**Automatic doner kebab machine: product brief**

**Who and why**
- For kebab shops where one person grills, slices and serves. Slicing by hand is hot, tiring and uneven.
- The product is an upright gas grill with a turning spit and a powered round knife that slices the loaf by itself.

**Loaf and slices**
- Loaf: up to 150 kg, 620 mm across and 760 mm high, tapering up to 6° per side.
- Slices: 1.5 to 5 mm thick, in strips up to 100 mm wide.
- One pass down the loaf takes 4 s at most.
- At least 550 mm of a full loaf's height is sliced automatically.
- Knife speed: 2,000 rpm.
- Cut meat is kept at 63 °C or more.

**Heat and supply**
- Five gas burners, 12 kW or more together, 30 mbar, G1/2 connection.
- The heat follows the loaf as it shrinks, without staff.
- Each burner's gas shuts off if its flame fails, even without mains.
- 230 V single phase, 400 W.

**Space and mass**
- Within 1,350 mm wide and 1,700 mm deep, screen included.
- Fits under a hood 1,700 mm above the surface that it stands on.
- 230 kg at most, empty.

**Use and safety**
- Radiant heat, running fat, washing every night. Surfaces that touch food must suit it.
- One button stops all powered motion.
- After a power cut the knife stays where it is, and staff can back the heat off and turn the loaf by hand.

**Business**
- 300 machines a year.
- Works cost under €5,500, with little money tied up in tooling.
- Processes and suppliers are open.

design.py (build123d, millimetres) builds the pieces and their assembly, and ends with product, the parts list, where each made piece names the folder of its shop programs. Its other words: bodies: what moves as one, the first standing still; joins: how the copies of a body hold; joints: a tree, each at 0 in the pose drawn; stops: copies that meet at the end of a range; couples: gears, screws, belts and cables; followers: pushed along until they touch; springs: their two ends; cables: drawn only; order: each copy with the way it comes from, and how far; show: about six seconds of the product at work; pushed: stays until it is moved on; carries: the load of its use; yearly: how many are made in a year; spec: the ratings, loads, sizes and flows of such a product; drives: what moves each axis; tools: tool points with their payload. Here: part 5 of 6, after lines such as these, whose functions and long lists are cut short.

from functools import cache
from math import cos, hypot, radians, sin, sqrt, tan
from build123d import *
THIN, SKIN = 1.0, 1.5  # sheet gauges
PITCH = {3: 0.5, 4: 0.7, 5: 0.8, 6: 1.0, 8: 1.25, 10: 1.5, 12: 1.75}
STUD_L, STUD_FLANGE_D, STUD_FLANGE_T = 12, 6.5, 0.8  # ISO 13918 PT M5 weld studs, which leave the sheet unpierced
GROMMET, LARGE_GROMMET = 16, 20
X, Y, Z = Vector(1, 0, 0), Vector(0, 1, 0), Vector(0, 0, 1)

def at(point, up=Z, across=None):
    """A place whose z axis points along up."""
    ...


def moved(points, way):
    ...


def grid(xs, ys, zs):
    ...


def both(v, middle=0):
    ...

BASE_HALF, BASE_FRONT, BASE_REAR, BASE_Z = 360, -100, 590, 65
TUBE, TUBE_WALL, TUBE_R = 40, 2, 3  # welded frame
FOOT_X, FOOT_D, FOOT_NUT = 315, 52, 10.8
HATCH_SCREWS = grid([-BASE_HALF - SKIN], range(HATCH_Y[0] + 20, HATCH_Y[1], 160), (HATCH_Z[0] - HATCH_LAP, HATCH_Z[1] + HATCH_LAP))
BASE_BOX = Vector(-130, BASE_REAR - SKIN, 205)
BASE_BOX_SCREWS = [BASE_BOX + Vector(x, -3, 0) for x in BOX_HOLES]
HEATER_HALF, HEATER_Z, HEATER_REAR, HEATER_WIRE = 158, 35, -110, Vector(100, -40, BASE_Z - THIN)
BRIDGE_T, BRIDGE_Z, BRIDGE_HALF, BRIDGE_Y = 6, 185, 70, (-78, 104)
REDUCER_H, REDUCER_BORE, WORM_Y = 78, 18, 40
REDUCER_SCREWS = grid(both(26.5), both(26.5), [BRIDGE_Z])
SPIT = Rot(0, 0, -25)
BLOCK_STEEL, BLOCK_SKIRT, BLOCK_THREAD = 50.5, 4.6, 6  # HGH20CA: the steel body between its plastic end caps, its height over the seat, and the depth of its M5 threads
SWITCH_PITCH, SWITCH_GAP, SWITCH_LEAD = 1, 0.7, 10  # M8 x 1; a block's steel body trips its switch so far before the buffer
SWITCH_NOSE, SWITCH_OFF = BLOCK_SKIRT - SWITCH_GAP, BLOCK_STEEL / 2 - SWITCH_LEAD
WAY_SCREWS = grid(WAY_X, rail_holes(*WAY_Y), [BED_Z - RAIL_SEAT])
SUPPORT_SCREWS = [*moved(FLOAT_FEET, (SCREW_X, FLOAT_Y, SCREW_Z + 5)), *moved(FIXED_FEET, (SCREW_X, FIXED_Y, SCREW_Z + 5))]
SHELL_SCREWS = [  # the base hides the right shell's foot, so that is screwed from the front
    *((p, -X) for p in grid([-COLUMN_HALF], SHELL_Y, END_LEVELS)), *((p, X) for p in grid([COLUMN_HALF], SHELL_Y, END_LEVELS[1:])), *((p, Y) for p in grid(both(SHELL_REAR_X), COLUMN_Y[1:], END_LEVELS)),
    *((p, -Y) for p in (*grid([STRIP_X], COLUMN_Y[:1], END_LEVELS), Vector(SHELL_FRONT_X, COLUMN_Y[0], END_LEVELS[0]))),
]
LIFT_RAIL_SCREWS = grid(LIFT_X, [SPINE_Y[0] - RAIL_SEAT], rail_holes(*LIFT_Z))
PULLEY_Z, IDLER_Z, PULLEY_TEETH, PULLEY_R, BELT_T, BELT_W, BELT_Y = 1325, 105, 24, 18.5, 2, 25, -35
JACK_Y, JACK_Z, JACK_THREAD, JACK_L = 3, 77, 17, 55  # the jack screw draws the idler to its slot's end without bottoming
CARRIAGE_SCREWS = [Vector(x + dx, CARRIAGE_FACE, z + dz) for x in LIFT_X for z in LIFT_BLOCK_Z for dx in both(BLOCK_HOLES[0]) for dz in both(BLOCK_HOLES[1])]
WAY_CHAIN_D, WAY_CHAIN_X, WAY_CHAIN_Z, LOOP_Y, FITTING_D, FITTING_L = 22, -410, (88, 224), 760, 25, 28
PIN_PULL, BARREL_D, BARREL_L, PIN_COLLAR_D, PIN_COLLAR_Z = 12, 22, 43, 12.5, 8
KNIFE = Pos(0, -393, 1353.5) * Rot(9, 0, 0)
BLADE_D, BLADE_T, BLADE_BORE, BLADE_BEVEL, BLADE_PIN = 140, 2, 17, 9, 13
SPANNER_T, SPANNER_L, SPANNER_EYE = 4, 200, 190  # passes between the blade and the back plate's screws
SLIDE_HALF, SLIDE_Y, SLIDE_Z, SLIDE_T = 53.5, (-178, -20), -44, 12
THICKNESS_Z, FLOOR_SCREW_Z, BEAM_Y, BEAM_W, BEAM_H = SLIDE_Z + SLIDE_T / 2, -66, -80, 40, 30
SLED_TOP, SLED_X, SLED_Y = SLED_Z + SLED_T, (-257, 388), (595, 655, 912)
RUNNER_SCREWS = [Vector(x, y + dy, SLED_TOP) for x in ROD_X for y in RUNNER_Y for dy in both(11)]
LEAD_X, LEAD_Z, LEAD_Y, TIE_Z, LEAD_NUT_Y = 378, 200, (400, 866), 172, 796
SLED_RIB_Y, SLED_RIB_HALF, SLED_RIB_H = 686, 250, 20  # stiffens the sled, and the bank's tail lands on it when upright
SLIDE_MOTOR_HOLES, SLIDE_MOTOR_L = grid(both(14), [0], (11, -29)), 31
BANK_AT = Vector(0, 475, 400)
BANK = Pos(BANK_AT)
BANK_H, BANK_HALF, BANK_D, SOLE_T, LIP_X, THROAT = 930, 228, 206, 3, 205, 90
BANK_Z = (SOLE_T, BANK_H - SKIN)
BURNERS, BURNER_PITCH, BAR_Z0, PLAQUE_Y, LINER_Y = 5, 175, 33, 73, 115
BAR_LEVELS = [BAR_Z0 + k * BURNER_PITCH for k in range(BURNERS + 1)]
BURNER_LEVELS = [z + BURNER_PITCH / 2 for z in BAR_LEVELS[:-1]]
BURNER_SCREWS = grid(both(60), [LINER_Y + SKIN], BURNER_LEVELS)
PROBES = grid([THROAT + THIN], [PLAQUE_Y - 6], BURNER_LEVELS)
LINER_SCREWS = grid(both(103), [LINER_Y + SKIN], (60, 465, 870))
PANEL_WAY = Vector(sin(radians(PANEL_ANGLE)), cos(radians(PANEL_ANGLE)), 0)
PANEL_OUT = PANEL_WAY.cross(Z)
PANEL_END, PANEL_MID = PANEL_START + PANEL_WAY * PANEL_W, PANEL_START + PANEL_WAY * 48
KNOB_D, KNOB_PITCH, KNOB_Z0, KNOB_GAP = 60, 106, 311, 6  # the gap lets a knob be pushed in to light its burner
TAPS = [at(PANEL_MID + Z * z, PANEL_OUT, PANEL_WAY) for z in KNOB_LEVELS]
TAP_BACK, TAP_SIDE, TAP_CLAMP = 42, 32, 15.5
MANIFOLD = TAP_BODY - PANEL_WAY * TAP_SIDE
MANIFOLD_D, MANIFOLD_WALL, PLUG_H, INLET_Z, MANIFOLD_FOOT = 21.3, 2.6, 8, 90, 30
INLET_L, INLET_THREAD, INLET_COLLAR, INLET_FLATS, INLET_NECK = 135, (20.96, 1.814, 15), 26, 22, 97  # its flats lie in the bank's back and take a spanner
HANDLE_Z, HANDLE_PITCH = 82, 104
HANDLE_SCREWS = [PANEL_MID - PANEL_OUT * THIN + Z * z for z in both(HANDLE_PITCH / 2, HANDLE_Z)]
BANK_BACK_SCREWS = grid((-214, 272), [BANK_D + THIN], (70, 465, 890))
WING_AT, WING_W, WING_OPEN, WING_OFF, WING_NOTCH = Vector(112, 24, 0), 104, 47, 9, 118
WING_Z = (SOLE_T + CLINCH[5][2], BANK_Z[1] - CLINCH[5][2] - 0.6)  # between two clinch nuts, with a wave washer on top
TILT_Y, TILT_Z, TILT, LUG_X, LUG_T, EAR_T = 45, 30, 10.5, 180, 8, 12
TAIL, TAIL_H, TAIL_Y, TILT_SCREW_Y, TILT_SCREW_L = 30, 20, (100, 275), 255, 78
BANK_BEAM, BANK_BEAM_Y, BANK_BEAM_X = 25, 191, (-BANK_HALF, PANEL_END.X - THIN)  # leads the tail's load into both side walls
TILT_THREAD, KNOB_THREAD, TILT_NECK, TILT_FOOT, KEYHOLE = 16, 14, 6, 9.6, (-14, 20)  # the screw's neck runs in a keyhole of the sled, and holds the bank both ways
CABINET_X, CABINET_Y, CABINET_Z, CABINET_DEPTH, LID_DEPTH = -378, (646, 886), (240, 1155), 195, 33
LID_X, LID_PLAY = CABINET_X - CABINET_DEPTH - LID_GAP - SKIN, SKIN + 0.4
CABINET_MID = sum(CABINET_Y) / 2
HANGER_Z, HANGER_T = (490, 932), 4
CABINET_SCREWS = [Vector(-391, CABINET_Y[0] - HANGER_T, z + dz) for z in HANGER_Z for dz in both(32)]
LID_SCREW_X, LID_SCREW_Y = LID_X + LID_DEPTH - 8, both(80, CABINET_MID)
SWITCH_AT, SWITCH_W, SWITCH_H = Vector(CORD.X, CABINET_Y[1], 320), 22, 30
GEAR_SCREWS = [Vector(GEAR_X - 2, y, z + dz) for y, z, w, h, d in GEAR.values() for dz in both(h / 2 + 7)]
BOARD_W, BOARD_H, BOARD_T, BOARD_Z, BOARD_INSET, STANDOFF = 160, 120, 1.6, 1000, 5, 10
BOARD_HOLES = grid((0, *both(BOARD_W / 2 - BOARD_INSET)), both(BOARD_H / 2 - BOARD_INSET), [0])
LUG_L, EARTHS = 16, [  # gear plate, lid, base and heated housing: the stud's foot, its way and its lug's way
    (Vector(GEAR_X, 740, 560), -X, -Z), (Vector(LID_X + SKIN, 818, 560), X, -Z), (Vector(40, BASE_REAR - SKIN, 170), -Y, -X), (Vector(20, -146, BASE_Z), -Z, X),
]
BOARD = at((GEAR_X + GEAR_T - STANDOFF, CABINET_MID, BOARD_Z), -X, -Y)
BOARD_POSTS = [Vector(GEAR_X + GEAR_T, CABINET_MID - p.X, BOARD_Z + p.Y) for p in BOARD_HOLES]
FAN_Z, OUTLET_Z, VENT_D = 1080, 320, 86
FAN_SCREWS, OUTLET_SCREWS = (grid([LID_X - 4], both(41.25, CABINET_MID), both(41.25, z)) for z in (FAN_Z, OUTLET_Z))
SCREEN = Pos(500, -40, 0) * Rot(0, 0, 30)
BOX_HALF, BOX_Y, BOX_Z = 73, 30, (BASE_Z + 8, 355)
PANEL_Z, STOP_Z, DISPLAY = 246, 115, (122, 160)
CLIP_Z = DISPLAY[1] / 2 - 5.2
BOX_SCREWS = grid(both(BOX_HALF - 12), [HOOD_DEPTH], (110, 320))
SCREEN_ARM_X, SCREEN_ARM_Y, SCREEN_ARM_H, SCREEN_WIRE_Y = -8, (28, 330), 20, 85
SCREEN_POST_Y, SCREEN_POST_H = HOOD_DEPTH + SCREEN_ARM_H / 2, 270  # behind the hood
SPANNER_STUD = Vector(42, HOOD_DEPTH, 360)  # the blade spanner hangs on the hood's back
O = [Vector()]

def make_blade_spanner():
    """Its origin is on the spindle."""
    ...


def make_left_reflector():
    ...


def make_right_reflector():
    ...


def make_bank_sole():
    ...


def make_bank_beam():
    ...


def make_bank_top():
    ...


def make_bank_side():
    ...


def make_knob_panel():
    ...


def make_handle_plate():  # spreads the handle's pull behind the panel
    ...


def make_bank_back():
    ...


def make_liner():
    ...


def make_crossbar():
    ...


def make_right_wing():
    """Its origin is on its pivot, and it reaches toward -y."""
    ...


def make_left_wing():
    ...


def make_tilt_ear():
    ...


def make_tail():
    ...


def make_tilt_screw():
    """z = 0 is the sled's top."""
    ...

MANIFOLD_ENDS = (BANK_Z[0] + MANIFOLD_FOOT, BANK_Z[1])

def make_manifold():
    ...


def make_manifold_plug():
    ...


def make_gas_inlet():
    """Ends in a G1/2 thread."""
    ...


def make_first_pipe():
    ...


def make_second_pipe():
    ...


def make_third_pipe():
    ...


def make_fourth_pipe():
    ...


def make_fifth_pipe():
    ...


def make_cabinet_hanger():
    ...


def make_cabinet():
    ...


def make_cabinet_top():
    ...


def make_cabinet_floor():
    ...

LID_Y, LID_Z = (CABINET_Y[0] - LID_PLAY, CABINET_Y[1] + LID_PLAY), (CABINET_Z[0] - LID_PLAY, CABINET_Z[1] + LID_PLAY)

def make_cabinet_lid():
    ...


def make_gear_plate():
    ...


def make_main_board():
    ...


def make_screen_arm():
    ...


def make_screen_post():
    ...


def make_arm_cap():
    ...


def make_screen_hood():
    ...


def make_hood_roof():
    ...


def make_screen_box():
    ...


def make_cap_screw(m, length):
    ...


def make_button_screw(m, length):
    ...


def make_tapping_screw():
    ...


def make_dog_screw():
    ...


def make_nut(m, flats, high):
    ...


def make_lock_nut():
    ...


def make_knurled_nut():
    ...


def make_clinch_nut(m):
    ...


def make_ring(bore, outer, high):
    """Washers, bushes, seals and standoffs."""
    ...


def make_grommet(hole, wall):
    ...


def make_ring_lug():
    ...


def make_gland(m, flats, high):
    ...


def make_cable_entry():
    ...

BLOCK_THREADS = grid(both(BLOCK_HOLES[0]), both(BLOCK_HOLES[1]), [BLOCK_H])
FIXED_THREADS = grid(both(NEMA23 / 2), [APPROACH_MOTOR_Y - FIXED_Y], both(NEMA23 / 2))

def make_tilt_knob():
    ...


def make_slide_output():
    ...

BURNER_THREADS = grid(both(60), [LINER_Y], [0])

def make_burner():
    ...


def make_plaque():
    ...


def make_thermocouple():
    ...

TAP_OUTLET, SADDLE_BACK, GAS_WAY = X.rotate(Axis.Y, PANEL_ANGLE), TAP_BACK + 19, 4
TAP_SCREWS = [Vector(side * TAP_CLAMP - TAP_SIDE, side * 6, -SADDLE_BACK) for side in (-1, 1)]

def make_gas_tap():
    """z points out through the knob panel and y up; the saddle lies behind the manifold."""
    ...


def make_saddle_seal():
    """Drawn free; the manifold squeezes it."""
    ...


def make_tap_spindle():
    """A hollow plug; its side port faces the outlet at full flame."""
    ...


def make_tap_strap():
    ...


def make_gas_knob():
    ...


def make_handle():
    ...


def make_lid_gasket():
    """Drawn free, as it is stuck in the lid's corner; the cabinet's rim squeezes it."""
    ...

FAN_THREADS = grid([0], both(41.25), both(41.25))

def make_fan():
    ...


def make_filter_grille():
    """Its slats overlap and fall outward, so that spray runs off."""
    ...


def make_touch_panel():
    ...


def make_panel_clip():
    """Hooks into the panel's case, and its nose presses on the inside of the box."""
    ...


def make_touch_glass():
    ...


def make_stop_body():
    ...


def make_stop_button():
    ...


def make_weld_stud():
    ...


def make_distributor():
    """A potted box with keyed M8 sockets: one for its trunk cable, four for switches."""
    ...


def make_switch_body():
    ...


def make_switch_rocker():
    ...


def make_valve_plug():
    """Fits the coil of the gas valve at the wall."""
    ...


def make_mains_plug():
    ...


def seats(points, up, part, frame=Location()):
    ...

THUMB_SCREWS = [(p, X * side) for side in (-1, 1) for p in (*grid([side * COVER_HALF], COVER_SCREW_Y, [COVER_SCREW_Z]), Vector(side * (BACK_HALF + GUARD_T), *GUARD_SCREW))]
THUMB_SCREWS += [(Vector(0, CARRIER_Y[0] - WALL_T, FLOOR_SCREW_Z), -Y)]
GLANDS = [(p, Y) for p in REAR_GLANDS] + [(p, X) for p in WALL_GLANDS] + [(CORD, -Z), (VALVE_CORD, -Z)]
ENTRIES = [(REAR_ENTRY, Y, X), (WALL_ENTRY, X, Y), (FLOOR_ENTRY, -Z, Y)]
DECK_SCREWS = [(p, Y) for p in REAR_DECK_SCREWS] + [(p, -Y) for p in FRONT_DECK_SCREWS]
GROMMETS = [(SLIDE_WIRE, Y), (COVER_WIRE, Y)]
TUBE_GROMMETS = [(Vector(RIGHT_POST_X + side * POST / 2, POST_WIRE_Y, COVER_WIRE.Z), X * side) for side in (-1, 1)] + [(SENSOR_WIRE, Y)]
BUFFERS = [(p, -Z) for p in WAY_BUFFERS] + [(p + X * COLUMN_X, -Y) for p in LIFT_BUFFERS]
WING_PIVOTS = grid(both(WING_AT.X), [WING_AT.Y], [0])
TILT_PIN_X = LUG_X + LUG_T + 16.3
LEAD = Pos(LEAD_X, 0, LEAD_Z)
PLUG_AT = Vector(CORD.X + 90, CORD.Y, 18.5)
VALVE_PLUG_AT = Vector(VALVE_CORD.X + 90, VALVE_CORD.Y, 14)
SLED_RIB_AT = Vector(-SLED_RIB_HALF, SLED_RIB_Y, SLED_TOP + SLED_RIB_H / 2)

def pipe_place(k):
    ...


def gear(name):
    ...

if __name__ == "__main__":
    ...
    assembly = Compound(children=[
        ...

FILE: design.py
        LEAD * at(Y * (LEAD_Y[1] + 4), Y) * make_slide_output(),  # Slide gearmotor output-1
        *seats(moved(SLIDE_MOTOR_HOLES, Y * (LEAD_Y[1] + 4 + SLIDE_MOTOR_L)), Y, make_cap_screw(4, 35), LEAD),  # Slide motor screw
        BANK * make_bank_sole(),  # Bank sole-1
        BANK * at((BANK_BEAM_X[0], BANK_BEAM_Y, SOLE_T + BANK_BEAM / 2), X, Z) * make_bank_beam(),  # Bank beam-1
        BANK * Pos(Z * BANK_Z[1]) * make_bank_top(),  # Bank top-1
        BANK * make_left_reflector(),  # Left reflector-1
        BANK * make_right_reflector(),  # Right reflector-1
        BANK * make_bank_side(),  # Bank side-1
        BANK * make_knob_panel(),  # Knob panel-1
        BANK * make_bank_back(),  # Bank back-1
        *seats(BANK_BACK_SCREWS, Y, make_tapping_screw(), BANK),  # Bank back screw
        *[BANK * Pos(Z * z) * make_crossbar() for z in BAR_LEVELS],  # Crossbar
        BANK * make_liner(),  # Liner-1
        *seats(LINER_SCREWS, Y, make_tapping_screw(), BANK),  # Liner screw
        *[BANK * Pos(Z * z) * make_burner() for z in BURNER_LEVELS],  # Burner
        *[BANK * Pos(Z * z) * make_plaque() for z in BURNER_LEVELS],  # Burner plaque
        *seats(BURNER_SCREWS, Y, make_button_screw(5, 10), BANK),  # Burner screw
        *seats(PROBES, -X, make_thermocouple(), BANK),  # Thermocouple
        BANK * Pos(MANIFOLD) * make_manifold(),  # Manifold-1
        *[BANK * at(MANIFOLD + Z * z, up) * make_manifold_plug() for z, up in zip(MANIFOLD_ENDS, (Z, -Z))],  # Manifold plug
        BANK * Pos(MANIFOLD + Z * BANK_H) * make_button_screw(6, 10),  # Manifold screw-1
        BANK * Pos(MANIFOLD + Z * SOLE_T) * make_ring(6.4, 12, MANIFOLD_FOOT),  # Manifold spacer-1
        BANK * at(MANIFOLD, -Z) * make_button_screw(6, 40),  # Manifold foot screw-1
        BANK * at(MANIFOLD + Vector(0, MANIFOLD_D / 2 - 4.5, INLET_Z), Y, X) * make_gas_inlet(),  # Gas inlet-1
        *[BANK * t * make_gas_tap() for t in TAPS],  # Gas tap
        *[BANK * t * make_tap_spindle() for t in TAPS],  # Gas tap spindle
        *[BANK * t * make_saddle_seal() for t in TAPS],  # Saddle seal
        *[BANK * t * make_tap_strap() for t in TAPS],  # Tap strap
        *[BANK * t * at(p, -Z) * make_cap_screw(4, 30) for t in TAPS for p in TAP_SCREWS],  # Tap screw
        *[BANK * t * Pos(Z * KNOB_GAP) * make_gas_knob() for t in TAPS],  # Gas knob
        pipe_place(0) * make_first_pipe(),  # First pipe-1
        pipe_place(1) * make_second_pipe(),  # Second pipe-1
        pipe_place(2) * make_third_pipe(),  # Third pipe-1
        pipe_place(3) * make_fourth_pipe(),  # Fourth pipe-1
        pipe_place(4) * make_fifth_pipe(),  # Fifth pipe-1
        BANK * at(PANEL_MID + Z * HANDLE_Z, PANEL_OUT, PANEL_WAY) * make_handle(),  # Pull handle-1
        BANK * at(PANEL_MID - PANEL_OUT * THIN + Z * HANDLE_Z, -PANEL_OUT, PANEL_WAY) * make_handle_plate(),  # Handle plate-1
        *seats(moved(HANDLE_SCREWS, -PANEL_OUT * 3), -PANEL_OUT, make_button_screw(6, 16), BANK),  # Handle screw
        BANK * Pos(WING_PIVOTS[0]) * Rot(0, 0, -WING_OPEN) * make_left_wing(),  # Left wing-1
        BANK * Pos(WING_PIVOTS[1]) * Rot(0, 0, WING_OPEN) * make_right_wing(),  # Right wing-1
        *[BANK * at(p + Z * z, up) * make_button_screw(5, 12) for z, up in ((0, -Z), (BANK_H, Z)) for p in WING_PIVOTS],  # Wing screw
        *[BANK * at(p + Z * z, up) * make_clinch_nut(5) for z, up in zip(BANK_Z, (Z, -Z)) for p in WING_PIVOTS],  # Pivot nut
        *[BANK * at(p + Z * z + up * THIN, up) * make_lock_nut() for z, up in zip(WING_Z, (Z, -Z)) for p in WING_PIVOTS],  # Wing nut
        *seats(moved(WING_PIVOTS, Z * (WING_Z[1] + 0.05)), Z, make_ring(5.3, 10, 0.5), BANK),  # Wave washer
        *[BANK * Pos(x, TILT_Y, TILT_Z) * make_tilt_ear() for x in (-LUG_X - LUG_T - 1 - EAR_T, LUG_X + LUG_T + 1)],  # Tilt ear
        *[BANK * at((side * TILT_PIN_X, TILT_Y, TILT_Z), X * side) * make_dog_screw() for side in (-1, 1)],  # Tilt pin
        BANK * make_tail(),  # Tail-1
        BANK * Pos(0, TILT_SCREW_Y, SLED_TOP - BANK_AT.Z) * make_tilt_screw(),  # Tilt screw-1
        BANK * Pos(0, TILT_SCREW_Y, SLED_TOP - BANK_AT.Z + TILT_SCREW_L) * make_tilt_knob(),  # Tilt knob-1
        *[Pos(Z * z) * make_cabinet_hanger() for z in HANGER_Z],  # Cabinet hanger
        Location() * make_cabinet(),  # Cabinet-1
        Pos(Z * (CABINET_Z[1] - SKIN)) * make_cabinet_top(),  # Cabinet top-1
        Pos(Z * CABINET_Z[0]) * make_cabinet_floor(),  # Cabinet floor-1
        *seats(CABINET_SCREWS, -Y, make_button_screw(6, 12)),  # Cabinet screw
        *seats(moved(CABINET_SCREWS, Y * (HANGER_T + SKIN)), Y, make_clinch_nut(6)),  # Cabinet nut
        Location() * make_cabinet_lid(),  # Cabinet lid-1
        Pos(X * (LID_X + SKIN)) * make_lid_gasket(),  # Lid gasket-1
        *[at((LID_SCREW_X, y, z), up) * make_tapping_screw() for z, up in zip(LID_Z, (-Z, Z)) for y in LID_SCREW_Y],  # Lid screw
        Location() * make_gear_plate(),  # Gear plate-1
        gear("filter"),  # Mains filter-1
        gear("mains"),  # Mains terminals-1
        gear("contactor"),  # Safety contactor-1
        gear("mat relay"),  # Mat relay-1
        gear("blade relay"),  # Blade relay-1
        gear("48 V"),  # Drive supply-1
        gear("24 V"),  # Control supply-1
        *[gear(axis) for axis in ("spit", "approach", "lift")],  # Stepper driver
        gear("knife"),  # Knife driver-1
        gear("slide"),  # Slide driver-1
        *seats(GEAR_SCREWS, -X, make_tapping_screw()),  # Gear screw
        *[at(p, up) * make_weld_stud() for p, up, _ in EARTHS],  # Earth stud
        *[at(p + up * STUD_FLANGE_T, up, way) * make_ring_lug() for p, up, way in EARTHS],  # Earth lug
        *[at(p + up * (STUD_FLANGE_T + 1), up) * make_ring(5.3, 10, 0.6) for p, up, _ in EARTHS],  # Earth lock washer
        *[at(p + up * (STUD_FLANGE_T + 1.6), up) * make_nut(5, 8, 4.7) for p, up, _ in EARTHS],  # Earth nut
        at(SWITCH_AT, Y, X) * make_switch_body(),  # Main switch-1
        at(SWITCH_AT, Y, X) * make_switch_rocker(),  # Main switch rocker-1
        *seats(BOARD_POSTS, -X, make_ring(3, 4.2, STANDOFF)),  # Standoff
        BOARD * make_main_board(),  # Main board-1
        *seats(moved(BOARD_HOLES, Z * BOARD_T), Z, make_button_screw(3, 8), BOARD),  # Board screw
        Pos(LID_X + SKIN, CABINET_MID, FAN_Z) * make_fan(),  # Fan-1
        Pos(LID_X, CABINET_MID, FAN_Z) * make_filter_grille(),  # Fan filter-1
        *seats(FAN_SCREWS, -X, make_button_screw(4, 16)),  # Fan screw
        Pos(LID_X, CABINET_MID, OUTLET_Z) * make_filter_grille(),  # Outlet grille-1
        *seats(OUTLET_SCREWS, -X, make_tapping_screw()),  # Outlet screw
        *[at(p, up) * make_gland(16, 19, 25) for p, up in GLANDS],  # Cable gland
        *[at(p - up * SKIN, -up) * make_nut(16, 22, 5) for p, up in GLANDS],  # Gland nut
        *[at(*place) * make_cable_entry() for place in ENTRIES],  # Cable entry
        *[at(p, up) * make_grommet(GROMMET, SKIN) for p, up in GROMMETS],  # Grommet
        *[at(p, up) * make_grommet(GROMMET, TUBE_WALL) for p, up in TUBE_GROMMETS],  # Tube grommet
        at(HEATER_WIRE, -Z) * make_grommet(LARGE_GROMMET, THIN),  # Floor grommet-1
        at(BASE_BOX, -Y, X) * make_distributor(),  # Base distributor-1
        *seats(BASE_BOX_SCREWS, -Y, make_tapping_screw()),  # Base distributor screw
        at(PLUG_AT, X, Y) * make_mains_plug(),  # Mains plug-1
        at(VALVE_PLUG_AT, X, Y) * make_valve_plug(),  # Valve plug-1
        SCREEN * at((SCREEN_ARM_X, SCREEN_ARM_Y[0], BASE_Z - SCREEN_ARM_H / 2), Y, Z) * make_screen_arm(),  # Screen arm-1
        SCREEN * at((SCREEN_ARM_X, SCREEN_POST_Y, BASE_Z), Z, Y) * make_screen_post(),  # Screen post-1
        SCREEN * at((SCREEN_ARM_X, SCREEN_ARM_Y[0] - 2, BASE_Z - SCREEN_ARM_H / 2), Y, Z) * make_arm_cap(),  # Arm cap-1
        SCREEN * at((SCREEN_ARM_X, SCREEN_POST_Y, BASE_Z + SCREEN_POST_H), Z, Y) * make_arm_cap(),  # Arm cap-2
        at(SLED_RIB_AT, -X, Z) * make_arm_cap(),  # Arm cap-3
        at(SLED_RIB_AT + X * 2 * SLED_RIB_HALF, X, Z) * make_arm_cap(),  # Arm cap-4
        SCREEN * make_screen_hood(),  # Screen hood-1
        SCREEN * make_hood_roof(),  # Hood roof-1
        SCREEN * at(SPANNER_STUD, Y) * make_weld_stud(),  # Spanner stud-1
        SCREEN * at(SPANNER_STUD - Z * SPANNER_EYE, Y, -X) * make_blade_spanner(),  # Blade spanner-1
        SCREEN * at(SPANNER_STUD + Y * SPANNER_T, Y) * make_knurled_nut(),  # Spanner nut-1
        SCREEN * make_screen_box(),  # Screen box-1
        SCREEN * at((SCREEN_ARM_X, SCREEN_WIRE_Y, BOX_Z[0]), -Z) * make_grommet(LARGE_GROMMET, SKIN),  # Screen grommet-1
        *seats(BOX_SCREWS, Y, make_tapping_screw(), SCREEN),  # Screen box screw
        SCREEN * Pos(0, BOX_Y, PANEL_Z) * make_touch_panel(),  # Touch panel-1
        *[SCREEN * Pos(0, BOX_Y, PANEL_Z) * Rot(0, a, 0) * Pos(Z * CLIP_Z) * make_panel_clip() for a in (0, 180)],  # Panel clip
        SCREEN * Pos(0, BOX_Y, PANEL_Z) * make_touch_glass(),  # Touch panel glass-1
        SCREEN * at((0, BOX_Y, STOP_Z), -Y, X) * make_stop_body(),  # Stop switch-1
        SCREEN * at((0, BOX_Y, STOP_Z), -Y, X) * make_stop_button(),  # Stop button-1
    ])


# ---------------------------------------------------------------- product
STEEL, HARDENED, ALUMINIUM = "stainless steel 304", "stainless steel 420", "aluminium 6061-T6"
STAINLESS = ("ISO", "DIN", "TAPPING")  # these fasteners are A2


def made(names, material=STEEL, finish="stainless steel"):
    return {name: {"folder": name.lower().replace(" ", "_"), "material": material, "finish": finish} for name in names.split(", ")}


def standard(size, names):
    return {name: {"bought": size, **({"finish": "stainless steel"} if size.startswith(STAINLESS) else {})} for name in names.split(", ")}


def clinched(size, names):
    """The hardened type for stainless sheet: a clinch part must be harder than the 304 that it bites into."""
    return {name: {"bought": size, "finish": "stainless steel", "material": HARDENED} for name in names.split(", ")}


def unit(name, finish, grams, material="steel", **more):
    return {"bought": name, "finish": finish, "material": material, "grams": grams, **more}


def female(m, points, way, depth, pitch=None):
    return [{"male": False, "d": m, "pitch": pitch or PITCH[m], "from": Vector(p), "to": Vector(p) + way * depth} for p in points]


def male(m, start, end, pitch=None):
    return [{"male": True, "d": m, "pitch": pitch or PITCH[m], "from": Z * start, "to": Z * end}]


SPIT_MOTOR = "worm gearmotor size 40, 45 N m at the output, 50:1 self-locking, 48 V closed-loop stepper NEMA 24 3 N m with encoder"
APPROACH_MOTOR = "closed-loop stepper motor NEMA 23 2 N m 48 V 4 A with encoder"
LIFT_MOTOR = "right-angle planetary gearmotor size 60, 8 N m at the output, 5:1, closed-loop stepper NEMA 24 3 N m 48 V 4 A with encoder and 2 N m power-off brake"
KNIFE_MOTOR = "brushless motor 57 mm 48 V 150 W 0.6 N m 2400 rpm with Hall encoder"
SLIDE_MOTOR = "DC motor with worm gearbox, 24 V 15 W 200 rpm 0.6 N m, with Hall encoder"
RAIL, BALL_SCREW, LEAD_SCREW = "profile rail guide size 20 (HGR20 rail, HGH20 block)", "ball screw 16 x 5 (SFU1605) with nut", "lead screw Tr12x3 with bronze nut"
BURNER, GAS_TAP = "ceramic radiant gas burner 2.66 kW with injector and compression union", "gas safety tap with flame failure valve and compression union"
SENSOR, FOOT, IDLER = "Hall angle sensor 5 V, 6 mm shaft", "levelling foot M12 x 55", "idler pulley 24 teeth 5M with ball bearings"
TOUCH, STOP, TAPER = "touchscreen 5 inch 24 V 5 W, RS-485", "emergency stop button 22 mm, two NC contacts, with clamp ring", "tapered roller bearing 32005 (25 x 47 x 15)"
BUFFER, MAIN_SWITCH = "rubber-metal bush 8 x 30 x 25", "two-pole rocker switch 230 V 16 A, snap-in, cut-out 22 x 30"
FLANGED = "flanged ball bearing F6800 2RS (10 x 19 x 5), hardened stainless, with retaining compound"
BLACK, DARK, GREY = "black plastic", "#2b2d30 paint", "#9aa0a6 paint"

pieces = {
    **made("Cross tube, Long tube, Middle tube, Bed plate, Riser, Motor riser, Spit bridge, Right side, Left side, Hatch, Base front, Base bar, Base rear, Post stay, Base floor"),
    **made("Deck, Deck rib, Cross rib, Deck collar, Splash wall, Deck apron, Water pan, Pan end, Tray, Right tray side, Left tray side, Chain shelf"),
    **made("Front housing, Housing bar, Heater box, Right tray rail, Left tray rail, Support post, Support crank, Support nose, Nose cap, Right post, Post cap, Cable cover, Top bar, Socket sleeve, Top socket"),
    **made("Spit housing, Spit shaft, Coupling body, Coupling cap, Spit cup, Spit flange, Spit bar, Spit tip, Meat plate, Upper plate"),
    **made("Release shaft", "stainless steel 420"),
    **made("Column shoe, Nut bracket, Column floor, Column cap, Tensioner, Belt clamp, Slide plate, Spindle housing, Bearing spacer, Runner", ALUMINIUM, "aluminium"),
    **made("Spine", "aluminium 6063-T6", "aluminium"),
    **made("Slot lip", "aluminium 6063-T6", "black anodised aluminium"),
    **made("Idler axle, Left shell, Right shell, Slot strip, Filter hood, Lift carriage, Chain arm, Conduit, Fin, Fin web, Brace, Arm, Arm end, Arm flange"),
    **made("Left cheek, Right cheek, Cradle beam, Splash shield, Carrier, Carrier wall, Carrier floor, Grip pin, Feeler, Feeler hub, Sensor bracket, Pin barrel, Spring pin, Pin spring, Feeler spring"),
    **made("Thickness screw, Thumb screw, Cover bracket, Spindle, Spindle spacer, Blade screw, Back plate, Blade guard, Motor cover, Cover strip"),
    **made("Guide bush, Tilt screw", "phosphor bronze", "bronze"),
    **made("Blade", "stainless steel 420"),
    **made("Beam pad, Side beam, Drive beam, Left bracket, Right bracket, Guide rod, Sled, Sled rib, Rod guard, Tilt lug, Nut plate, Screw hanger, Motor hanger, Motor guard, Tie rod"),
    **made("Bank sole, Bank beam, Bank top, Left reflector, Right reflector, Bank side, Knob panel, Handle plate, Bank back, Crossbar, Liner, Left wing, Right wing, Tilt ear, Tail, Manifold, Manifold plug, Gas inlet"),
    **made("First pipe, Second pipe, Third pipe, Fourth pipe, Fifth pipe", "copper", "copper"),
    **made("Cabinet hanger, Cabinet, Cabinet top, Cabinet floor, Cabinet lid, Gear plate, Screen arm, Screen post, Arm cap, Screen hood, Hood roof, Screen box"),
    **made("Main board", "FR4", "green plastic"),
    **made("Housing side, Heater box end, Heater rim, Blade spanner"),
    **standard("TAPPING 4.2x9.5", "Floor screw, Hatch screw, Deck screw, Bank back screw, Liner screw, Lid screw, Base distributor screw, Screen box screw, Gear screw, Outlet screw"),
    **standard("ISO4762 M4x12", "Knife motor screw"),
    **standard("ISO4762 M4x30", "Tap screw"),
    **standard("ISO4762 M4x35", "Slide motor screw"),
    **standard("ISO4762 M5x12", "Approach motor screw, Lift motor screw"),
    **standard("ISO4762 M5x16", "Approach rail screw"),
    **standard("ISO10642 M5x25", "Spindle housing screw"),
    **standard("ISO4762 M5x20", "Ball nut screw, Lift rail screw"),
    **standard("ISO4762 M5x25 thread lock", "Shoe screw, Belt clamp screw"),
    **standard("ISO4762 M6x16", "Reducer screw, Cheek screw"),
    **standard("ISO4762 M6x40", "Support screw"),
    **standard(f"ISO4017 M6x{JACK_L}", "Jack screw"),
    **standard("ISO4762 M8x45", "Nut bracket screw"),
    **standard("ISO4762 M8x55", "Spine screw"),
    **standard("ISO7380 M3x8", "Board screw"),
    **standard("ISO7380 M4x8", "Column distributor screw"),
    **standard("ISO7380 M4x8 thread lock", "Shell screw, Sensor bracket screw, Chain end screw"),
    **standard("ISO7380 M4x16", "Fan screw"),
    **standard("ISO7380 M4x12 thread lock", "Back plate screw"),
    **standard("ISO7380 M5x10", "Burner screw"),
    **standard("ISO7380 M5x12", "Wing screw"),
    **standard("ISO7380 M5x16 thread lock", "Carriage screw, Guide screw"),
    **standard("ISO7380 M6x10", "Manifold screw"),
    **standard("ISO7380 M6x40", "Manifold foot screw"),
    **standard("ISO7380 M6x12", "Cabinet screw, Rod guard screw"),
    **standard("ISO7380 M6x16", "Housing screw, Handle screw"),
    **standard("ISO7380 M6x16 thread lock", "Runner screw"),
    **standard("ISO7380 M8x12", "Eye screw"),
    **standard("ISO7380 M8x20", "Beam screw"),
    **standard("ISO7380 M8x35", "Buffer screw"),
    **standard("ISO10642 M5x16", "Spit housing screw"),
    **standard("ISO10642 M8x25", "Cap screw"),
    **standard("ISO4026 M3x3 thread lock", "Hub set screw"),
    **standard("ISO4026 M4x8 thread lock", "Pulley set screw"),
    **standard("ISO4026 M5x10", "Rod set screw"),
    **standard("ISO4026 M5x16", "Release set screw"),
    **standard("ISO4032 M5", "Earth nut, Heater box nut"),
    **standard("ISO4032 M12", "Foot nut"),
    **standard("DIN1587 M8", "Dome nut"),
    **standard("DIN466 M5", "Spanner nut"),
    **standard("DIN137 M5", "Wave washer"),
    **standard("DIN6799 5", "Thickness clip"),
    **standard("BALL 8", "Centre ball"),
    **standard("BALL 10", "Drive ball"),
    **standard("BEARING 6004", "Lower bearing outer, Lower bearing inner"),
    **standard("BEARING 6001", "Spindle bearing outer, Spindle bearing inner"),
    **standard("GLAND M12", "Heater gland"),
    **standard("GLAND M16", "Cable gland"),
    **clinched("CLINCH M5", "Cover nut, Pivot nut"),
    **clinched("CLINCH M6", "Cabinet nut, Rod guard nut"),
    **clinched("STANDOFF M3x10", "Standoff"),
    **{name: unit("weld stud ISO 13918 PT M5 x 12 A2", "stainless steel", 1.8, STEEL, threads=male(5, STUD_FLANGE_T, STUD_L)) for name in ("Earth stud", "Heater box stud", "Spanner stud")},
    "Heater box spacer": unit("spacer washer 7 x 12 x 2 A2", "stainless steel", 1.2, STEEL),
    "Heater gland nut": unit("gland lock nut M12x1.5", BLACK, 1, "PA6", threads=female(12, O, Z, 5, 1.5)),
    "Heater gasket": unit("self-adhesive sealing strip 10 x 3, closed-cell silicone foam, 200 C", "#b5482e rubber", 10, "foam"),
    "Lid gasket": unit("self-adhesive sealing strip 10 x 15, closed-cell EPDM foam", "black rubber", 45, "foam"),
    "Wing nut": unit("all-metal lock nut ISO 7042 M5 A2", "stainless steel", 1.4, STEEL, threads=female(5, O, Z, 5.1)),
    "Weld nut": unit("weld nut M12 A2", "stainless steel", 16, STEEL, threads=female(12, O, Z, FOOT_NUT)),
    "Bar stud": unit("weld stud M8 x 22 A2", "stainless steel", 9, STEEL, threads=male(8, -20, 0)),
    "Thickness washer": unit("wave washer 6.4 x 12, three waves, 0.2 thick, 1.5 high, 40 N", "stainless steel", 0.2, "stainless spring steel 301"),  # drawn flat
    "Arm bush": unit("cable bush 16 x 20 x 14", "black rubber", 2, "rubber EPDM"),
    "Earth lug": unit("crimp ring lug M5, 2.5 mm2", "nickel", 2, "copper"),
    "Earth lock washer": unit("serrated lock washer DIN 6798 A 5.3 A2", "stainless steel", 0.3, STEEL),
    "Coupling pin": unit("grooved pin ISO 8740 6 x 45 A2", "stainless steel", 10, STEEL),
    "Blade pin": unit("grooved pin ISO 8740 3 x 8 A2", "stainless steel", 0.4, STEEL),
    "Guard rest": unit("grooved pin ISO 8740 5 x 14 A2", "stainless steel", 2, STEEL),
    "Spit circlip": unit("circlip DIN 471 20 x 1.2", "blackened steel", 1.3, "spring steel"),
    "Spindle circlip": unit("circlip DIN 471 12 x 1, stainless", "stainless steel", 0.5, "stainless spring steel 301"),
    "Bore circlip": unit("circlip for a bore DIN 472 28 x 1.2, stainless", "stainless steel", 1.8, "stainless spring steel 301"),
    "Manifold spacer": unit("spacer sleeve 6.4 x 12 x 30 A2", "stainless steel", 19, STEEL),
    "Lead nut screw": unit("knurled thumb screw M4 x 12 A2", "stainless steel", 7, STEEL, threads=male(4, 0, -12)),
    **{name: unit(f"grooved pin with neck DIN 1469 4 x {length} A2", "stainless steel", length / 10, STEEL) for name, length in (("Spring post", 12), ("Feeler dog", 25))},
    **{name: unit(f"grommet for a {hole} mm hole", "black rubber", 2, "rubber EPDM") for name, hole in (("Grommet", GROMMET), ("Tube grommet", GROMMET), ("Screen grommet", LARGE_GROMMET), ("Floor grommet", LARGE_GROMMET), ("Spine grommet", LARGE_GROMMET))},
    "Socket bush": unit("wrapped bush 10 x 12 x 15, bronze with PTFE lining, lead-free, 250 C", "bronze", 4, "phosphor bronze"),
    "Gland nut": unit("gland lock nut M16x1.5", BLACK, 2, "PA6", threads=female(16, O, Z, 5, 1.5)),
    "Cable entry": unit("split cable entry strip, six ways 3 to 9 mm, IP65, with strain relief, snap-in", BLACK, 25, "PA6"),
    "Chain fitting": unit("end fitting M25x1.5 for a round energy chain, with strain relief", BLACK, 20, "PA6", threads=male(FITTING_D, 0, -9, 1.5)),
    "Chain fitting nut": unit("gland lock nut M25x1.5", BLACK, 4, "PA6", threads=female(FITTING_D, O, Z, 6, 1.5)),
    "Chain end": unit("end bracket for a round energy chain 16 mm, with strain relief", BLACK, 15, "PA6"),
    "Sensor nut": unit("panel nut M10x0.75", "stainless steel", 2, STEEL, threads=female(10, O, Z, 2.5, 0.75)),
    "Tilt pin": unit("dog point set screw ISO 4028 M12 x 25 A2, thread lock", "stainless steel", 16, STEEL, threads=male(12, 0, -16)),
    "Foot pad": unit(FOOT, BLACK, 40, "PA6"),
    "Foot stem": unit(FOOT, "stainless steel", 60, STEEL, threads=male(12, 30, 85)),
    "Heater mat": unit("self-adhesive silicone heating mat 230 V 300 W with thermostat and thermal fuse", "#b5482e rubber", 210, "silicone"),
    "Clamp screw": unit("thumb screw M5 x 14 A2", "stainless steel", 40, STEEL, threads=male(5, 0, 14)),
    "Tilt knob": unit("star knob 50 mm, M12, A2, thread lock", "stainless steel", 90, STEEL, threads=female(12, O, Z, KNOB_THREAD)),
    "Grip cap": unit("push-on grip cap 8 x 50", "black rubber", 2, "silicone"),
    "Ball knob": unit("ball knob 30 mm, M6, thread lock", BLACK, 18, "bakelite", threads=female(6, O, Z, 14)),
    "Taper bearing cup": unit(TAPER, "steel", 80),
    "Taper bearing cone": unit(TAPER, "steel", 35),
    "Feeler bearing outer": unit(FLANGED, "stainless steel", 4),
    "Feeler bearing inner": unit(FLANGED, "stainless steel", 2),
    "Spit seal": unit("shaft seal 32 x 47 x 7 FKM", "black rubber", 10, "rubber FKM"),
    "V-ring": unit("V-ring seal for a 62 mm shaft, FKM, food grade", "black rubber", 8, "rubber FKM"),
    "Saddle seal": unit("saddle gasket for a gas tap, FKM, EN 549", "black rubber", 0.5, "rubber FKM"),
    "Spindle seal": unit("shaft seal 15 x 28 x 7 FKM, food grade", "black rubber", 5, "rubber FKM"),
    "Spit key": unit("parallel key DIN 6885 6 x 6 x 40", "steel", 11),
    "Spit gearmotor": unit(SPIT_MOTOR, GREY, 3300, ALUMINIUM, threads=female(6, moved(REDUCER_SCREWS, Z * (REDUCER_H - BRIDGE_Z)), -Z, 14)),
    "Spit gearmotor output": unit(SPIT_MOTOR, "steel", 600),
    "Approach rail": unit(RAIL, "steel", 1200),
    "Lift rail": unit(RAIL, "steel", 2540),
    "Approach block": unit(RAIL, "steel", 300, threads=female(5, BLOCK_THREADS, -Z, BLOCK_THREAD)),
    "Lift block": unit(RAIL, "steel", 300, threads=female(5, BLOCK_THREADS, -Z, BLOCK_THREAD)),
    **{f"{axis} buffer": unit(BUFFER, "black rubber", 17, "rubber NBR") for axis in ("Approach", "Lift")},
    "Buffer sleeve": unit(BUFFER, "zinc steel", 12),
    **{f"{axis} limit switch": unit("inductive proximity switch M8 x 1, range 2 mm, PNP 24 V, thread lock", "nickel", 15, "brass C360", threads=male(8, SWITCH_NOSE, -22, SWITCH_PITCH)) for axis in ("Approach", "Lift", "Slide")},
    "Floating support": unit("bearing support BF12", "blackened steel", 300),
    "Fixed support": unit("ball screw support 12 mm with NEMA 23 motor flange, paired angular contact bearings and lock nut", "black anodised aluminium", 420, ALUMINIUM, threads=female(5, FIXED_THREADS, -Y, 10)),
    "Ball screw": unit(BALL_SCREW, "steel", 690),
    "Ball nut": unit(BALL_SCREW, "steel", 190),
    "Approach coupling": unit("clamp jaw coupling 10 to 8, 25 x 30", "aluminium", 35, ALUMINIUM),
    "Knife coupling": unit("clamp jaw coupling 12 to 8, 25 x 30", "aluminium", 35, ALUMINIUM),
    "Slide coupling": unit("clamp coupling 8 to 8, 20 x 25", "aluminium", 18, ALUMINIUM),
    "Approach motor": unit(APPROACH_MOTOR, DARK, 900),
    "Approach rotor": unit(APPROACH_MOTOR, "steel", 300),
    "Knife motor": unit(KNIFE_MOTOR, DARK, 750),
    "Knife rotor": unit(KNIFE_MOTOR, "steel", 250),

    "Lift gearmotor": unit(LIFT_MOTOR, DARK, 3300, threads=female(5, grid(both(18.4), both(18.4), [0]), -Z, 10)),
    "Lift gearmotor output": unit(LIFT_MOTOR, "steel", 200),
    "Slide gearmotor": unit(SLIDE_MOTOR, GREY, 330),
    "Slide gearmotor output": unit(SLIDE_MOTOR, "steel", 40),
    "Drive pulley": unit("timing pulley 24 teeth 5M, bore 14 with keyway", "aluminium", 70, ALUMINIUM, threads=female(4, [X * -PULLEY_R], X, PULLEY_R - 7)),
    "Idler pulley": unit(IDLER, "aluminium", 55, ALUMINIUM),
    "Idler sleeve": unit(IDLER, "steel", 50),
    "Lift belt": unit("toothed belt HTD 5M, 25 wide, 2560 long, steel cord", "black rubber", 250, "TPU"),
    "Angle sensor": unit(SENSOR, BLACK, 20, "PA6", threads=male(10, 0, 6, 0.75)),
    "Angle sensor shaft": unit(SENSOR, "stainless steel", 5, STEEL),
    "Stop collar": unit("clamp collar 20 x 32 x 15 A2", "stainless steel", 55, STEEL),
    "Runner bush": unit("wrapped bush 20 x 23 x 30, bronze with PTFE lining, lead-free, 250 C", "bronze", 25, "phosphor bronze"),
    "Lead screw bush": unit("flanged sintered bronze bush 8 x 10 x 4", "bronze", 2, "sintered bronze"),
    **{name: unit("clamp collar 8 x 18 x 9 A2", "stainless steel", 13, STEEL) for name in ("Thrust collar", "Tie rod collar")},
    "Lead screw": unit(LEAD_SCREW, "stainless steel", 310, STEEL),
    "Lead nut": unit(LEAD_SCREW, "bronze", 45, "phosphor bronze"),
    "Burner": unit(BURNER, "stainless steel", 900, STEEL, threads=female(5, BURNER_THREADS, -Y, 10)),
    "Burner plaque": unit(BURNER, "#f7bd62 paint", 350, "ceramic"),
    "Thermocouple": unit("gas thermocouple with spring clip", "copper", 7, "copper"),
    "Gas tap": unit(GAS_TAP, "brass", 170, "brass CW617N"),
    "Gas tap spindle": unit(GAS_TAP, "brass", 15, "brass CW617N"),
    "Tap strap": unit("saddle strap for a 1/2 inch manifold", "zinc steel", 30, threads=female(4, moved(TAP_SCREWS, Z * (SADDLE_BACK - TAP_BACK + 0.5)), Z, 13.5)),
    "Gas knob": unit("gas knob 60 mm with spring clip for an 8 mm D spindle", BLACK, 35, "PA6-GF30"),
    "Pull handle": unit("bridge handle, 104 centres, M6", BLACK, 70, "PA6-GF30", threads=female(6, grid([0], both(HANDLE_PITCH / 2), [0]), Z, 14)),
    "Main switch": unit(MAIN_SWITCH, BLACK, 12, "PA6-GF30 V0"),
    "Main switch rocker": unit(MAIN_SWITCH, "#d8232a plastic", 2, "PA6-GF30 V0"),
    "Mains filter": unit("mains filter 230 V 6 A with T 5 A fuses and earth terminal", "zinc steel", 250),
    "Mains terminals": unit("terminal block for mains only, finger-safe, 400 V 16 A, with live, neutral and earth ways", GREY, 120, "PA6-GF30 V0"),
    "Safety contactor": unit("safety relay, two channels, 24 V coil, 10 A contacts", "#d9b310 plastic", 300, "PA6-GF30 V0"),
    "Mat relay": unit("relay on a base, 24 V coil, two make contacts 230 V 10 A", GREY, 60, "PA6-GF30 V0"),
    "Blade relay": unit("relay on a base, 24 V coil, three changeover contacts 16 A, 30 A when closing", GREY, 130, "PA6-GF30 V0"),
    "Drive supply": unit("power supply 230 V to 48 V 7.3 A 350 W, with DC OK relay contact", "aluminium", 760, ALUMINIUM),
    "Control supply": unit("power supply 230 V to 24 V 3.2 A 75 W", "aluminium", 300, ALUMINIUM),
    "Stepper driver": unit("closed-loop stepper driver 48 V 5.6 A, with an adjustable current limit and a brake output that conducts only while the motor is held", DARK, 280, ALUMINIUM),
    "Knife driver": unit("brushless motor driver 48 V 8 A with status lamp", DARK, 280, ALUMINIUM),
    "Slide driver": unit("DC motor driver 24 V 3 A, PWM and direction inputs, current limit", DARK, 90, ALUMINIUM),
    "Fan": unit("fan 92 x 25, 24 V 2 W", BLACK, 90, "PBT-GF30", threads=female(4, FAN_THREADS, X, 25)),
    **{name: unit("louvred grille 120 x 115 with filter mat and seal, IP54", GREY, 60, "ABS V0") for name in ("Fan filter", "Outlet grille")},
    **{f"{where} distributor": unit("sensor distributor 24 V, four M8 sockets and a trunk socket, keyed, IP67", BLACK, 70, "PA6-GF30 V0") for where in ("Base", "Column")},
    "Mains plug": unit("earthed mains plug 230 V 16 A", BLACK, 50, "PVC"),
    "Valve plug": unit("cable plug for a solenoid valve's coil, 24 V, IP65", BLACK, 20, "PA6"),
    "Touch panel": unit(TOUCH, "#2f3032 plastic", 380, "ABS V0"),
    "Panel clip": unit("panel mounting clip for a touchscreen", BLACK, 3, "PA6"),
    "Touch panel glass": unit(TOUCH, "#7d8286 plastic", 30, "glass"),
    "Stop switch": unit(STOP, "#c9c23a plastic", 50, "PA6"),
    "Stop button": unit(STOP, "#d8232a plastic", 15, "PA6"),
}
for name, threads in {
    "Thumb screw": male(5, -1.4, -9), "Thickness screw": male(6, -5.5, -26), "Blade screw": male(6, -5.9, -12.5), "Idler axle": male(8, -2.5, -24), "Spring pin": male(6, BARREL_L, BARREL_L + 10),
    "Tilt screw": male(12, TILT_THREAD, TILT_SCREW_L + KNOB_THREAD), "Slide plate": female(6, [(0, SLIDE_Y[0], THICKNESS_Z)], Y, 20),
    "Spindle": female(6, [Z * (-BLADE_T - 3)], -Z, 10), "Tail": female(12, [Y * TILT_SCREW_Y], -Z, TAIL_H), "Tensioner": female(8, [(0, -10, IDLER_Z)], Y, 25),
    "Gas inlet": male(INLET_THREAD[0], INLET_L - INLET_THREAD[2], INLET_L, INLET_THREAD[1]),
}.items():
    pieces[name]["threads"] = threads

COPIES = {name: count for count, names in (
    (2, "Cross tube, Deck rib, Pan end, Release set screw, Drive ball, Approach rail, Approach limit switch, Nut bracket screw, Lift rail, Column distributor screw, Chain end, Chain fitting, Chain fitting nut"),
    (2, "Belt clamp screw, Fin, Sensor bracket screw, Guide bush, Guide screw, Spindle bearing outer, Spindle bearing inner, Guard rest, Beam pad, Left bracket, Right bracket, Guide rod"),
    (2, "Slide limit switch, Rod guard screw, Rod guard nut, Tilt lug, Lead nut screw, Manifold plug, Handle screw, Wave washer, Tilt ear, Tilt pin, Cabinet hanger, Base distributor screw, Panel clip"),
    (2, "Post stay, Grommet, Lead screw bush, Housing side, Heater box end, Heater gland, Heater gland nut"),
    (3, "Long tube, Housing screw, Bar stud, Dome nut, Lift limit switch, Stepper driver, Tube grommet, Cable entry"),
    (4, "Floor screw, Weld nut, Foot nut, Foot pad, Foot stem, Spit housing screw, Reducer screw, Approach block, Ball nut screw, Approach motor screw, Spine screw, Cap screw, Lift block"),
    (4, "Lift motor screw, Slot lip, Cheek screw, Spindle housing screw, Knife motor screw, Back plate screw, Beam screw, Rod set screw, Runner, Runner bush, Slide motor screw, Wing screw, Wing nut"),
    (4, "Cabinet screw, Cabinet nut, Lid screw, Fan screw, Screen box screw, Heater box stud, Heater box nut, Approach buffer, Lift buffer, Pivot nut, Chain end screw, Arm cap"),
    (4, "Heater box spacer, Outlet screw"),
    (len(BUFFERS), "Buffer sleeve, Buffer screw"), (len(SUPPORT_SCREWS), "Support screw"), (len(HATCH_SCREWS), "Hatch screw"), (len(DECK_SCREWS), "Deck screw"),
    (len(EARTHS), "Earth stud, Earth lug, Earth lock washer, Earth nut"),
    (BURNERS, "Burner, Burner plaque, Thermocouple, Gas tap, Gas tap spindle, Saddle seal, Tap strap, Gas knob"), (2 * BURNERS, "Burner screw, Tap screw"), (BURNERS + 1, "Crossbar"),
    (len(WAY_SCREWS), "Approach rail screw"), (len(LIFT_RAIL_SCREWS), "Lift rail screw"), (len(CARRIAGE_SCREWS), "Carriage screw, Shoe screw"), (len(SHELL_SCREWS), "Shell screw"),
    (len(THUMB_SCREWS), "Thumb screw, Cover nut"), (len(RUNNER_SCREWS), "Runner screw"), (len(BANK_BACK_SCREWS), "Bank back screw"), (len(LINER_SCREWS), "Liner screw"),
    (len(GEAR_SCREWS), "Gear screw"), (len(BOARD_HOLES), "Standoff, Board screw"), (len(GLANDS), "Cable gland, Gland nut"),
) for name in names.split(", ")}


def copies(names):
    """A piece's name stands for all its copies."""
    return [copy for name in names.split(", ") for copy in ([name] if name[-1].isdigit() or name[0] == "@" else [f"{name}-{k + 1}" for k in range(COPIES.get(name, 1))])]


def some(name, *numbers):
    return ", ".join(f"{name}-{k}" for k in numbers)


def join(how, firsts, seconds):
    return [[a, b, how] for a in copies(firsts) for b in copies(seconds)]


def pair(how, firsts, seconds):
    return [[a, b, how] for a, b in zip(copies(firsts), copies(seconds))]


def spot(frame, *point):
    return (frame * Pos(*point)).position


KNIFE_Y, KNIFE_Z = (spot(KNIFE, way) - KNIFE.position for way in (Y, Z))
SCREEN_Y, SPIT_X = spot(SCREEN, Y) - SCREEN.position, spot(SPIT, X)
EACH_BURNER = range(1, BURNERS + 1)
PIPES = "First pipe, Second pipe, Third pipe, Fourth pipe, Fifth pipe"

bodies = {"base": ["Cross tube-1"], **{body: copies(names) for body, names in {
    "spit": "Spit shaft, Spit circlip, Spit key, Spit gearmotor output, Lower bearing inner, Taper bearing cone, Coupling body, Coupling pin, Release set screw, Centre ball, Coupling cap, "
            "Spit cup, Spit flange, Spit bar, Spit tip, Meat plate, Upper plate",  # the cup lifts off the balls, and turns by hand once they are dropped
    "release": "Release shaft",
    **{f"drive ball {k}": f"Drive ball-{k}" for k in (1, 2)},
    "socket": "Top socket, Socket bush",
    "ball screw": "Ball screw, Approach coupling, Approach rotor",
    "column": "Approach block, Ball nut, Nut bracket, Ball nut screw, Column shoe, Shoe screw, Nut bracket screw, Column floor, Spine, Spine screw, Column cap, Cap screw, Eye screw, Lift rail, Lift rail screw, "
              "Lift buffer, Lift limit switch, Lift gearmotor, Lift motor screw, Idler sleeve, Idler axle, Tensioner, Jack screw, Lift belt, Column distributor, Column distributor screw, Spine grommet, "
              "Left shell, Right shell, Slot strip, Slot lip, Filter hood, Shell screw, Chain fitting-2, Chain fitting nut-2, Chain end-1, Chain end screw-1, Chain end screw-2, "
              + ", ".join(some(f"Buffer {name}", 5, 6, 7, 8) for name in ("sleeve", "screw")),
    "pulley": "Lift gearmotor output, Drive pulley, Pulley set screw",
    "idler": "Idler pulley",
    "arm": "Lift block, Lift carriage, Carriage screw, Belt clamp, Belt clamp screw, Chain arm, Chain end-2, Chain end screw-3, Chain end screw-4, Conduit, "
           "Fin, Fin web, Brace, Arm, Arm end, Arm flange, Arm bush, Tube grommet-3, Left cheek, Right cheek, Cheek screw, Cradle beam, Splash shield, "
           "Carrier, Carrier wall, Carrier floor, Thumb screw-7, Cover nut-7, Thickness washer, Grip pin, Grip cap, Feeler bearing outer, Spring post, Feeler spring, Sensor bracket, Sensor bracket screw, Angle sensor, Sensor nut, Pin barrel, Pin spring",
    "feeler": "Feeler, Feeler hub, Feeler dog, Hub set screw, Feeler bearing inner, Angle sensor shaft",
    "spring pin": "Spring pin, Ball knob",
    "thickness screw": "Thickness screw, Thickness clip",
    "knife unit": "Slide plate, Guide bush, Guide screw, Cover bracket, Spindle housing, Spindle housing screw, Spindle bearing outer, Bearing spacer, Bore circlip, Spindle seal, Knife motor, Knife motor screw, Back plate, Back plate screw, "
                  "Guard rest, Blade guard, Motor cover, Cover strip, " + ", ".join(copies("Thumb screw")[:-1] + copies("Cover nut")[:-1]),
    "blade": "Spindle, Spindle bearing inner, Spindle spacer, Spindle circlip, Blade, Blade pin, Blade screw, Knife coupling, Knife rotor",
    "lead screw": "Lead screw, Thrust collar, Slide coupling, Slide gearmotor output",
    "sled": "Sled, Sled rib, Arm cap-3, Arm cap-4, Rod guard, Rod guard screw, Rod guard nut, Runner, Runner bush, Runner screw, Tilt lug, Nut plate, Lead nut, Lead nut screw",
    "burner bank": "Bank sole, Bank beam, Bank top, Left reflector, Right reflector, Bank side, Knob panel, Bank back, Bank back screw, Crossbar, Liner, Liner screw, Burner, Burner plaque, Burner screw, Thermocouple, "
                   "Manifold, Manifold plug, Manifold screw, Manifold spacer, Manifold foot screw, Gas inlet, Gas tap, Saddle seal, Tap strap, Tap screw, "
                   "Pull handle, Handle plate, Handle screw, Wing screw, Pivot nut, Wing nut, Wave washer, Tilt ear, Tilt pin, Tail, " + PIPES,
    "tilt screw": "Tilt screw, Tilt knob",
    "left wing": "Left wing",
    "right wing": "Right wing",
    **{f"gas knob {k}": f"Gas knob-{k}, Gas tap spindle-{k}" for k in EACH_BURNER},
}.items()}}

joins = [
    *join("weld", "Cross tube", "Long tube, Right side, Left side"), *join("weld", "Middle tube", "Long tube-2, Long tube-3"), *join("weld", "Bed plate", "Long tube-1, Long tube-2, Cross tube, Riser, Motor riser"),
    *join("weld", "Spit bridge", "Cross tube-1, Middle tube"), *pair("weld", "Weld nut", "Cross tube-1, Cross tube-2, Cross tube-1, Cross tube-2"),
    *pair("weld", "Base front, Base rear, Left side, Right side", "Cross tube, Long tube-1, Long tube-3"), *join("weld", "Base front, Base rear", "Left side, Right side"),
    *join("weld", "Base rear", "Support post, Right post"), *join("weld", "Support crank", "Support post, Support nose"), *join("weld", "Support nose", "Nose cap, Bar stud"),
    *join("weld", "Right post", "Post cap, Cable cover, Beam pad-2"), *join("weld", "Support post", "Beam pad-1, Cabinet hanger, Chain shelf"), *join("weld", "Top bar", "Socket sleeve"),
    *join("weld", "Screen arm", "Long tube-3, Arm cap-1, Screen post, Screen hood"), *join("weld", "Screen post", "Arm cap-2, Screen hood"),
    *join("weld", "Screen hood", "Hood roof, Spanner stud"), *join("weld", "Cabinet", "Cabinet top, Cabinet floor, Gear plate"),
    *join("weld", "Deck", "Deck rib, Cross rib, Deck collar, Splash wall, Deck apron"), *join("press", "V-ring", "Spit housing"),
    *join("weld", "Water pan", "Pan end"), *join("weld", "Tray", "Right tray side, Left tray side"),
    *join("weld", "Front housing", "Housing side, Housing bar, Heater box stud"), *join("weld", "Housing bar", "Left tray rail, Right tray rail"), *pair("weld", "Housing side", "Left tray rail, Right tray rail"),
    *join("weld", "Heater box", "Heater box end, Heater rim"), *join("weld", "Heater rim", "Heater box end"), *pair("glue", "Heater gasket, Lid gasket", "Heater rim, Cabinet lid"),
    *join("weld", "Base bar", "Base front, Left side, Right side"), *pair("weld", "Post stay, Post stay", "Long tube-1, Long tube-3, Support post, Right post"), *join("glue", "Heater mat", "Front housing"), *join("rests", "Water pan", "Front housing"),
    *join("rests", "Tray", "Front housing, Left tray rail, Right tray rail"), *join("press", "Cabinet nut", "Cabinet"), *join("press", "Standoff", "Gear plate"),
    *pair("weld", "Earth stud", "Gear plate, Cabinet lid, Base rear, Front housing"), *join("snap", "Main switch", "Cabinet"), *pair("snap", "Cable entry", "Base rear, Cabinet, Cabinet floor"),
    *join("press", "Spit housing", "Lower bearing outer, Taper bearing cup, Spit seal"), *join("press", "Spit shaft", "Lower bearing inner, Taper bearing cone"),
    *join("snap", "Spit circlip", "Spit shaft"), *join("press", "Socket bush", "Top socket"),
    *join("press", "Coupling body", "Coupling pin, Coupling cap"), *join("weld", "Spit cup", "Spit flange, Spit bar"), *join("weld", "Spit bar", "Spit tip"), *join("rests", "Spit cup", "Centre ball"),
    *join("rests", "Meat plate", "Spit flange"), *join("rests", "Upper plate", "Meat plate"),
    *join("clamp", "Approach coupling", "Ball screw, Approach rotor"), *join("clamp", "Knife coupling", "Spindle, Knife rotor"), *join("clamp", "Slide coupling", "Lead screw, Slide gearmotor output"),
    *pair("glue", "Slot lip", "Left shell, Slot strip, Slot strip, Right shell"), *join("weld", "Filter hood", "Left shell"),
    *join("weld", "Chain arm", "Lift carriage"), *join("weld", "Conduit", "Fin-1"), *join("snap", "Spine grommet", "Spine"),
    *join("weld", "Fin", "Lift carriage, Fin web, Brace"), *join("weld", "Arm", "Brace, Arm end, Arm flange"), *join("press", "Arm bush", "Arm flange"),
    *join("weld", "Cradle beam, Splash shield", "Left cheek, Right cheek"), *join("weld", "Carrier", "Cradle beam, Carrier wall, Grip pin"), *join("weld", "Pin barrel", "Right cheek"),
    *join("press", "Left cheek", "Spring post"), *join("glue", "Left cheek", "Feeler bearing outer"), *join("press", "Feeler hub", "Feeler bearing inner, Feeler dog"),
    *join("press", "Spindle housing", "Spindle bearing outer, Spindle seal"), *join("press", "Spindle", "Spindle bearing inner, Blade pin"),
    *pair("snap", "Bore circlip, Spindle circlip", "Spindle housing, Spindle"), *join("press", "Guard rest", "Back plate"), *join("weld", "Motor cover", "Cover strip"),
    *pair("press", "Cover nut", "Cover bracket, Cover bracket, Back plate, Cover bracket, Cover bracket, Back plate, Carrier floor"), *join("press", "Grip cap", "Grip pin"),
    *join("weld", "Side beam", "Left bracket"), *join("weld", "Drive beam", "Right bracket, Screw hanger, Motor hanger, Motor guard"), *join("weld", "Tie rod", "Screw hanger, Motor hanger"),
    *pair("clamp", "Stop collar, Tie rod collar, Thrust collar", "Guide rod-2, Tie rod, Lead screw"), *pair("press", "Runner bush", "Runner"), *join("press", "Lead screw bush", "Screw hanger"),
    *join("weld", "Sled", "Sled rib, Tilt lug, Nut plate"), *join("weld", "Sled rib", "Arm cap-3, Arm cap-4, Tilt lug"), *join("press", "Rod guard nut", "Rod guard"), *join("weld", "Bank beam", "Bank sole, Bank side, Knob panel"),
    *join("weld", "Bank sole, Bank top", "Left reflector, Right reflector, Bank side, Knob panel"), *join("weld", "Crossbar", "Left reflector, Right reflector"), *join("weld", "Bank sole", "Tilt ear, Tail"),
    *pair("weld", "Left reflector, Right reflector", "Bank side, Knob panel"), *join("weld", "Manifold", "Manifold plug, Gas inlet"),
    *pair("press", "Pivot nut", "Bank sole, Bank sole, Bank top, Bank top"),
    *pair("crimp", "Burner", PIPES), *pair("crimp", "Gas tap", PIPES),  # union nuts close olives on the pipes, and can be undone
    *join("clamp", "Thermocouple", "Right reflector"), *pair("clamp", "Gas knob", "Gas tap spindle"),
    *pair("snap", "Grommet, Screen grommet, Floor grommet", "Base rear, Cable cover, Screen box, Base floor"), *pair("snap", "Tube grommet", "Right post, Right post, Arm"),
    *join("clamp", "Panel clip", "Touch panel"), *join("clamp", "Stop switch", "Screen box"), *join("glue", "Touch panel glass", "Touch panel"),
]


def joint(name, kind, on, moves, point, axis, span=None, **more):
    return {"name": name, "type": kind, "on": on, "moves": moves, "at": Vector(point), "axis": axis, **({"range": list(span)} if span else {}), **more}


def stop(name, value, between):
    return {"joint": name, "at": value, "between": copies(between)}


WING_SWING, SOCKET_DROP, TAP_TURN = (-150, 28), 0.46, (-90, 70)
TILT_TURNS = (SLED_TOP + TILT_SCREW_L - BANK_AT.Z) / PITCH[12]
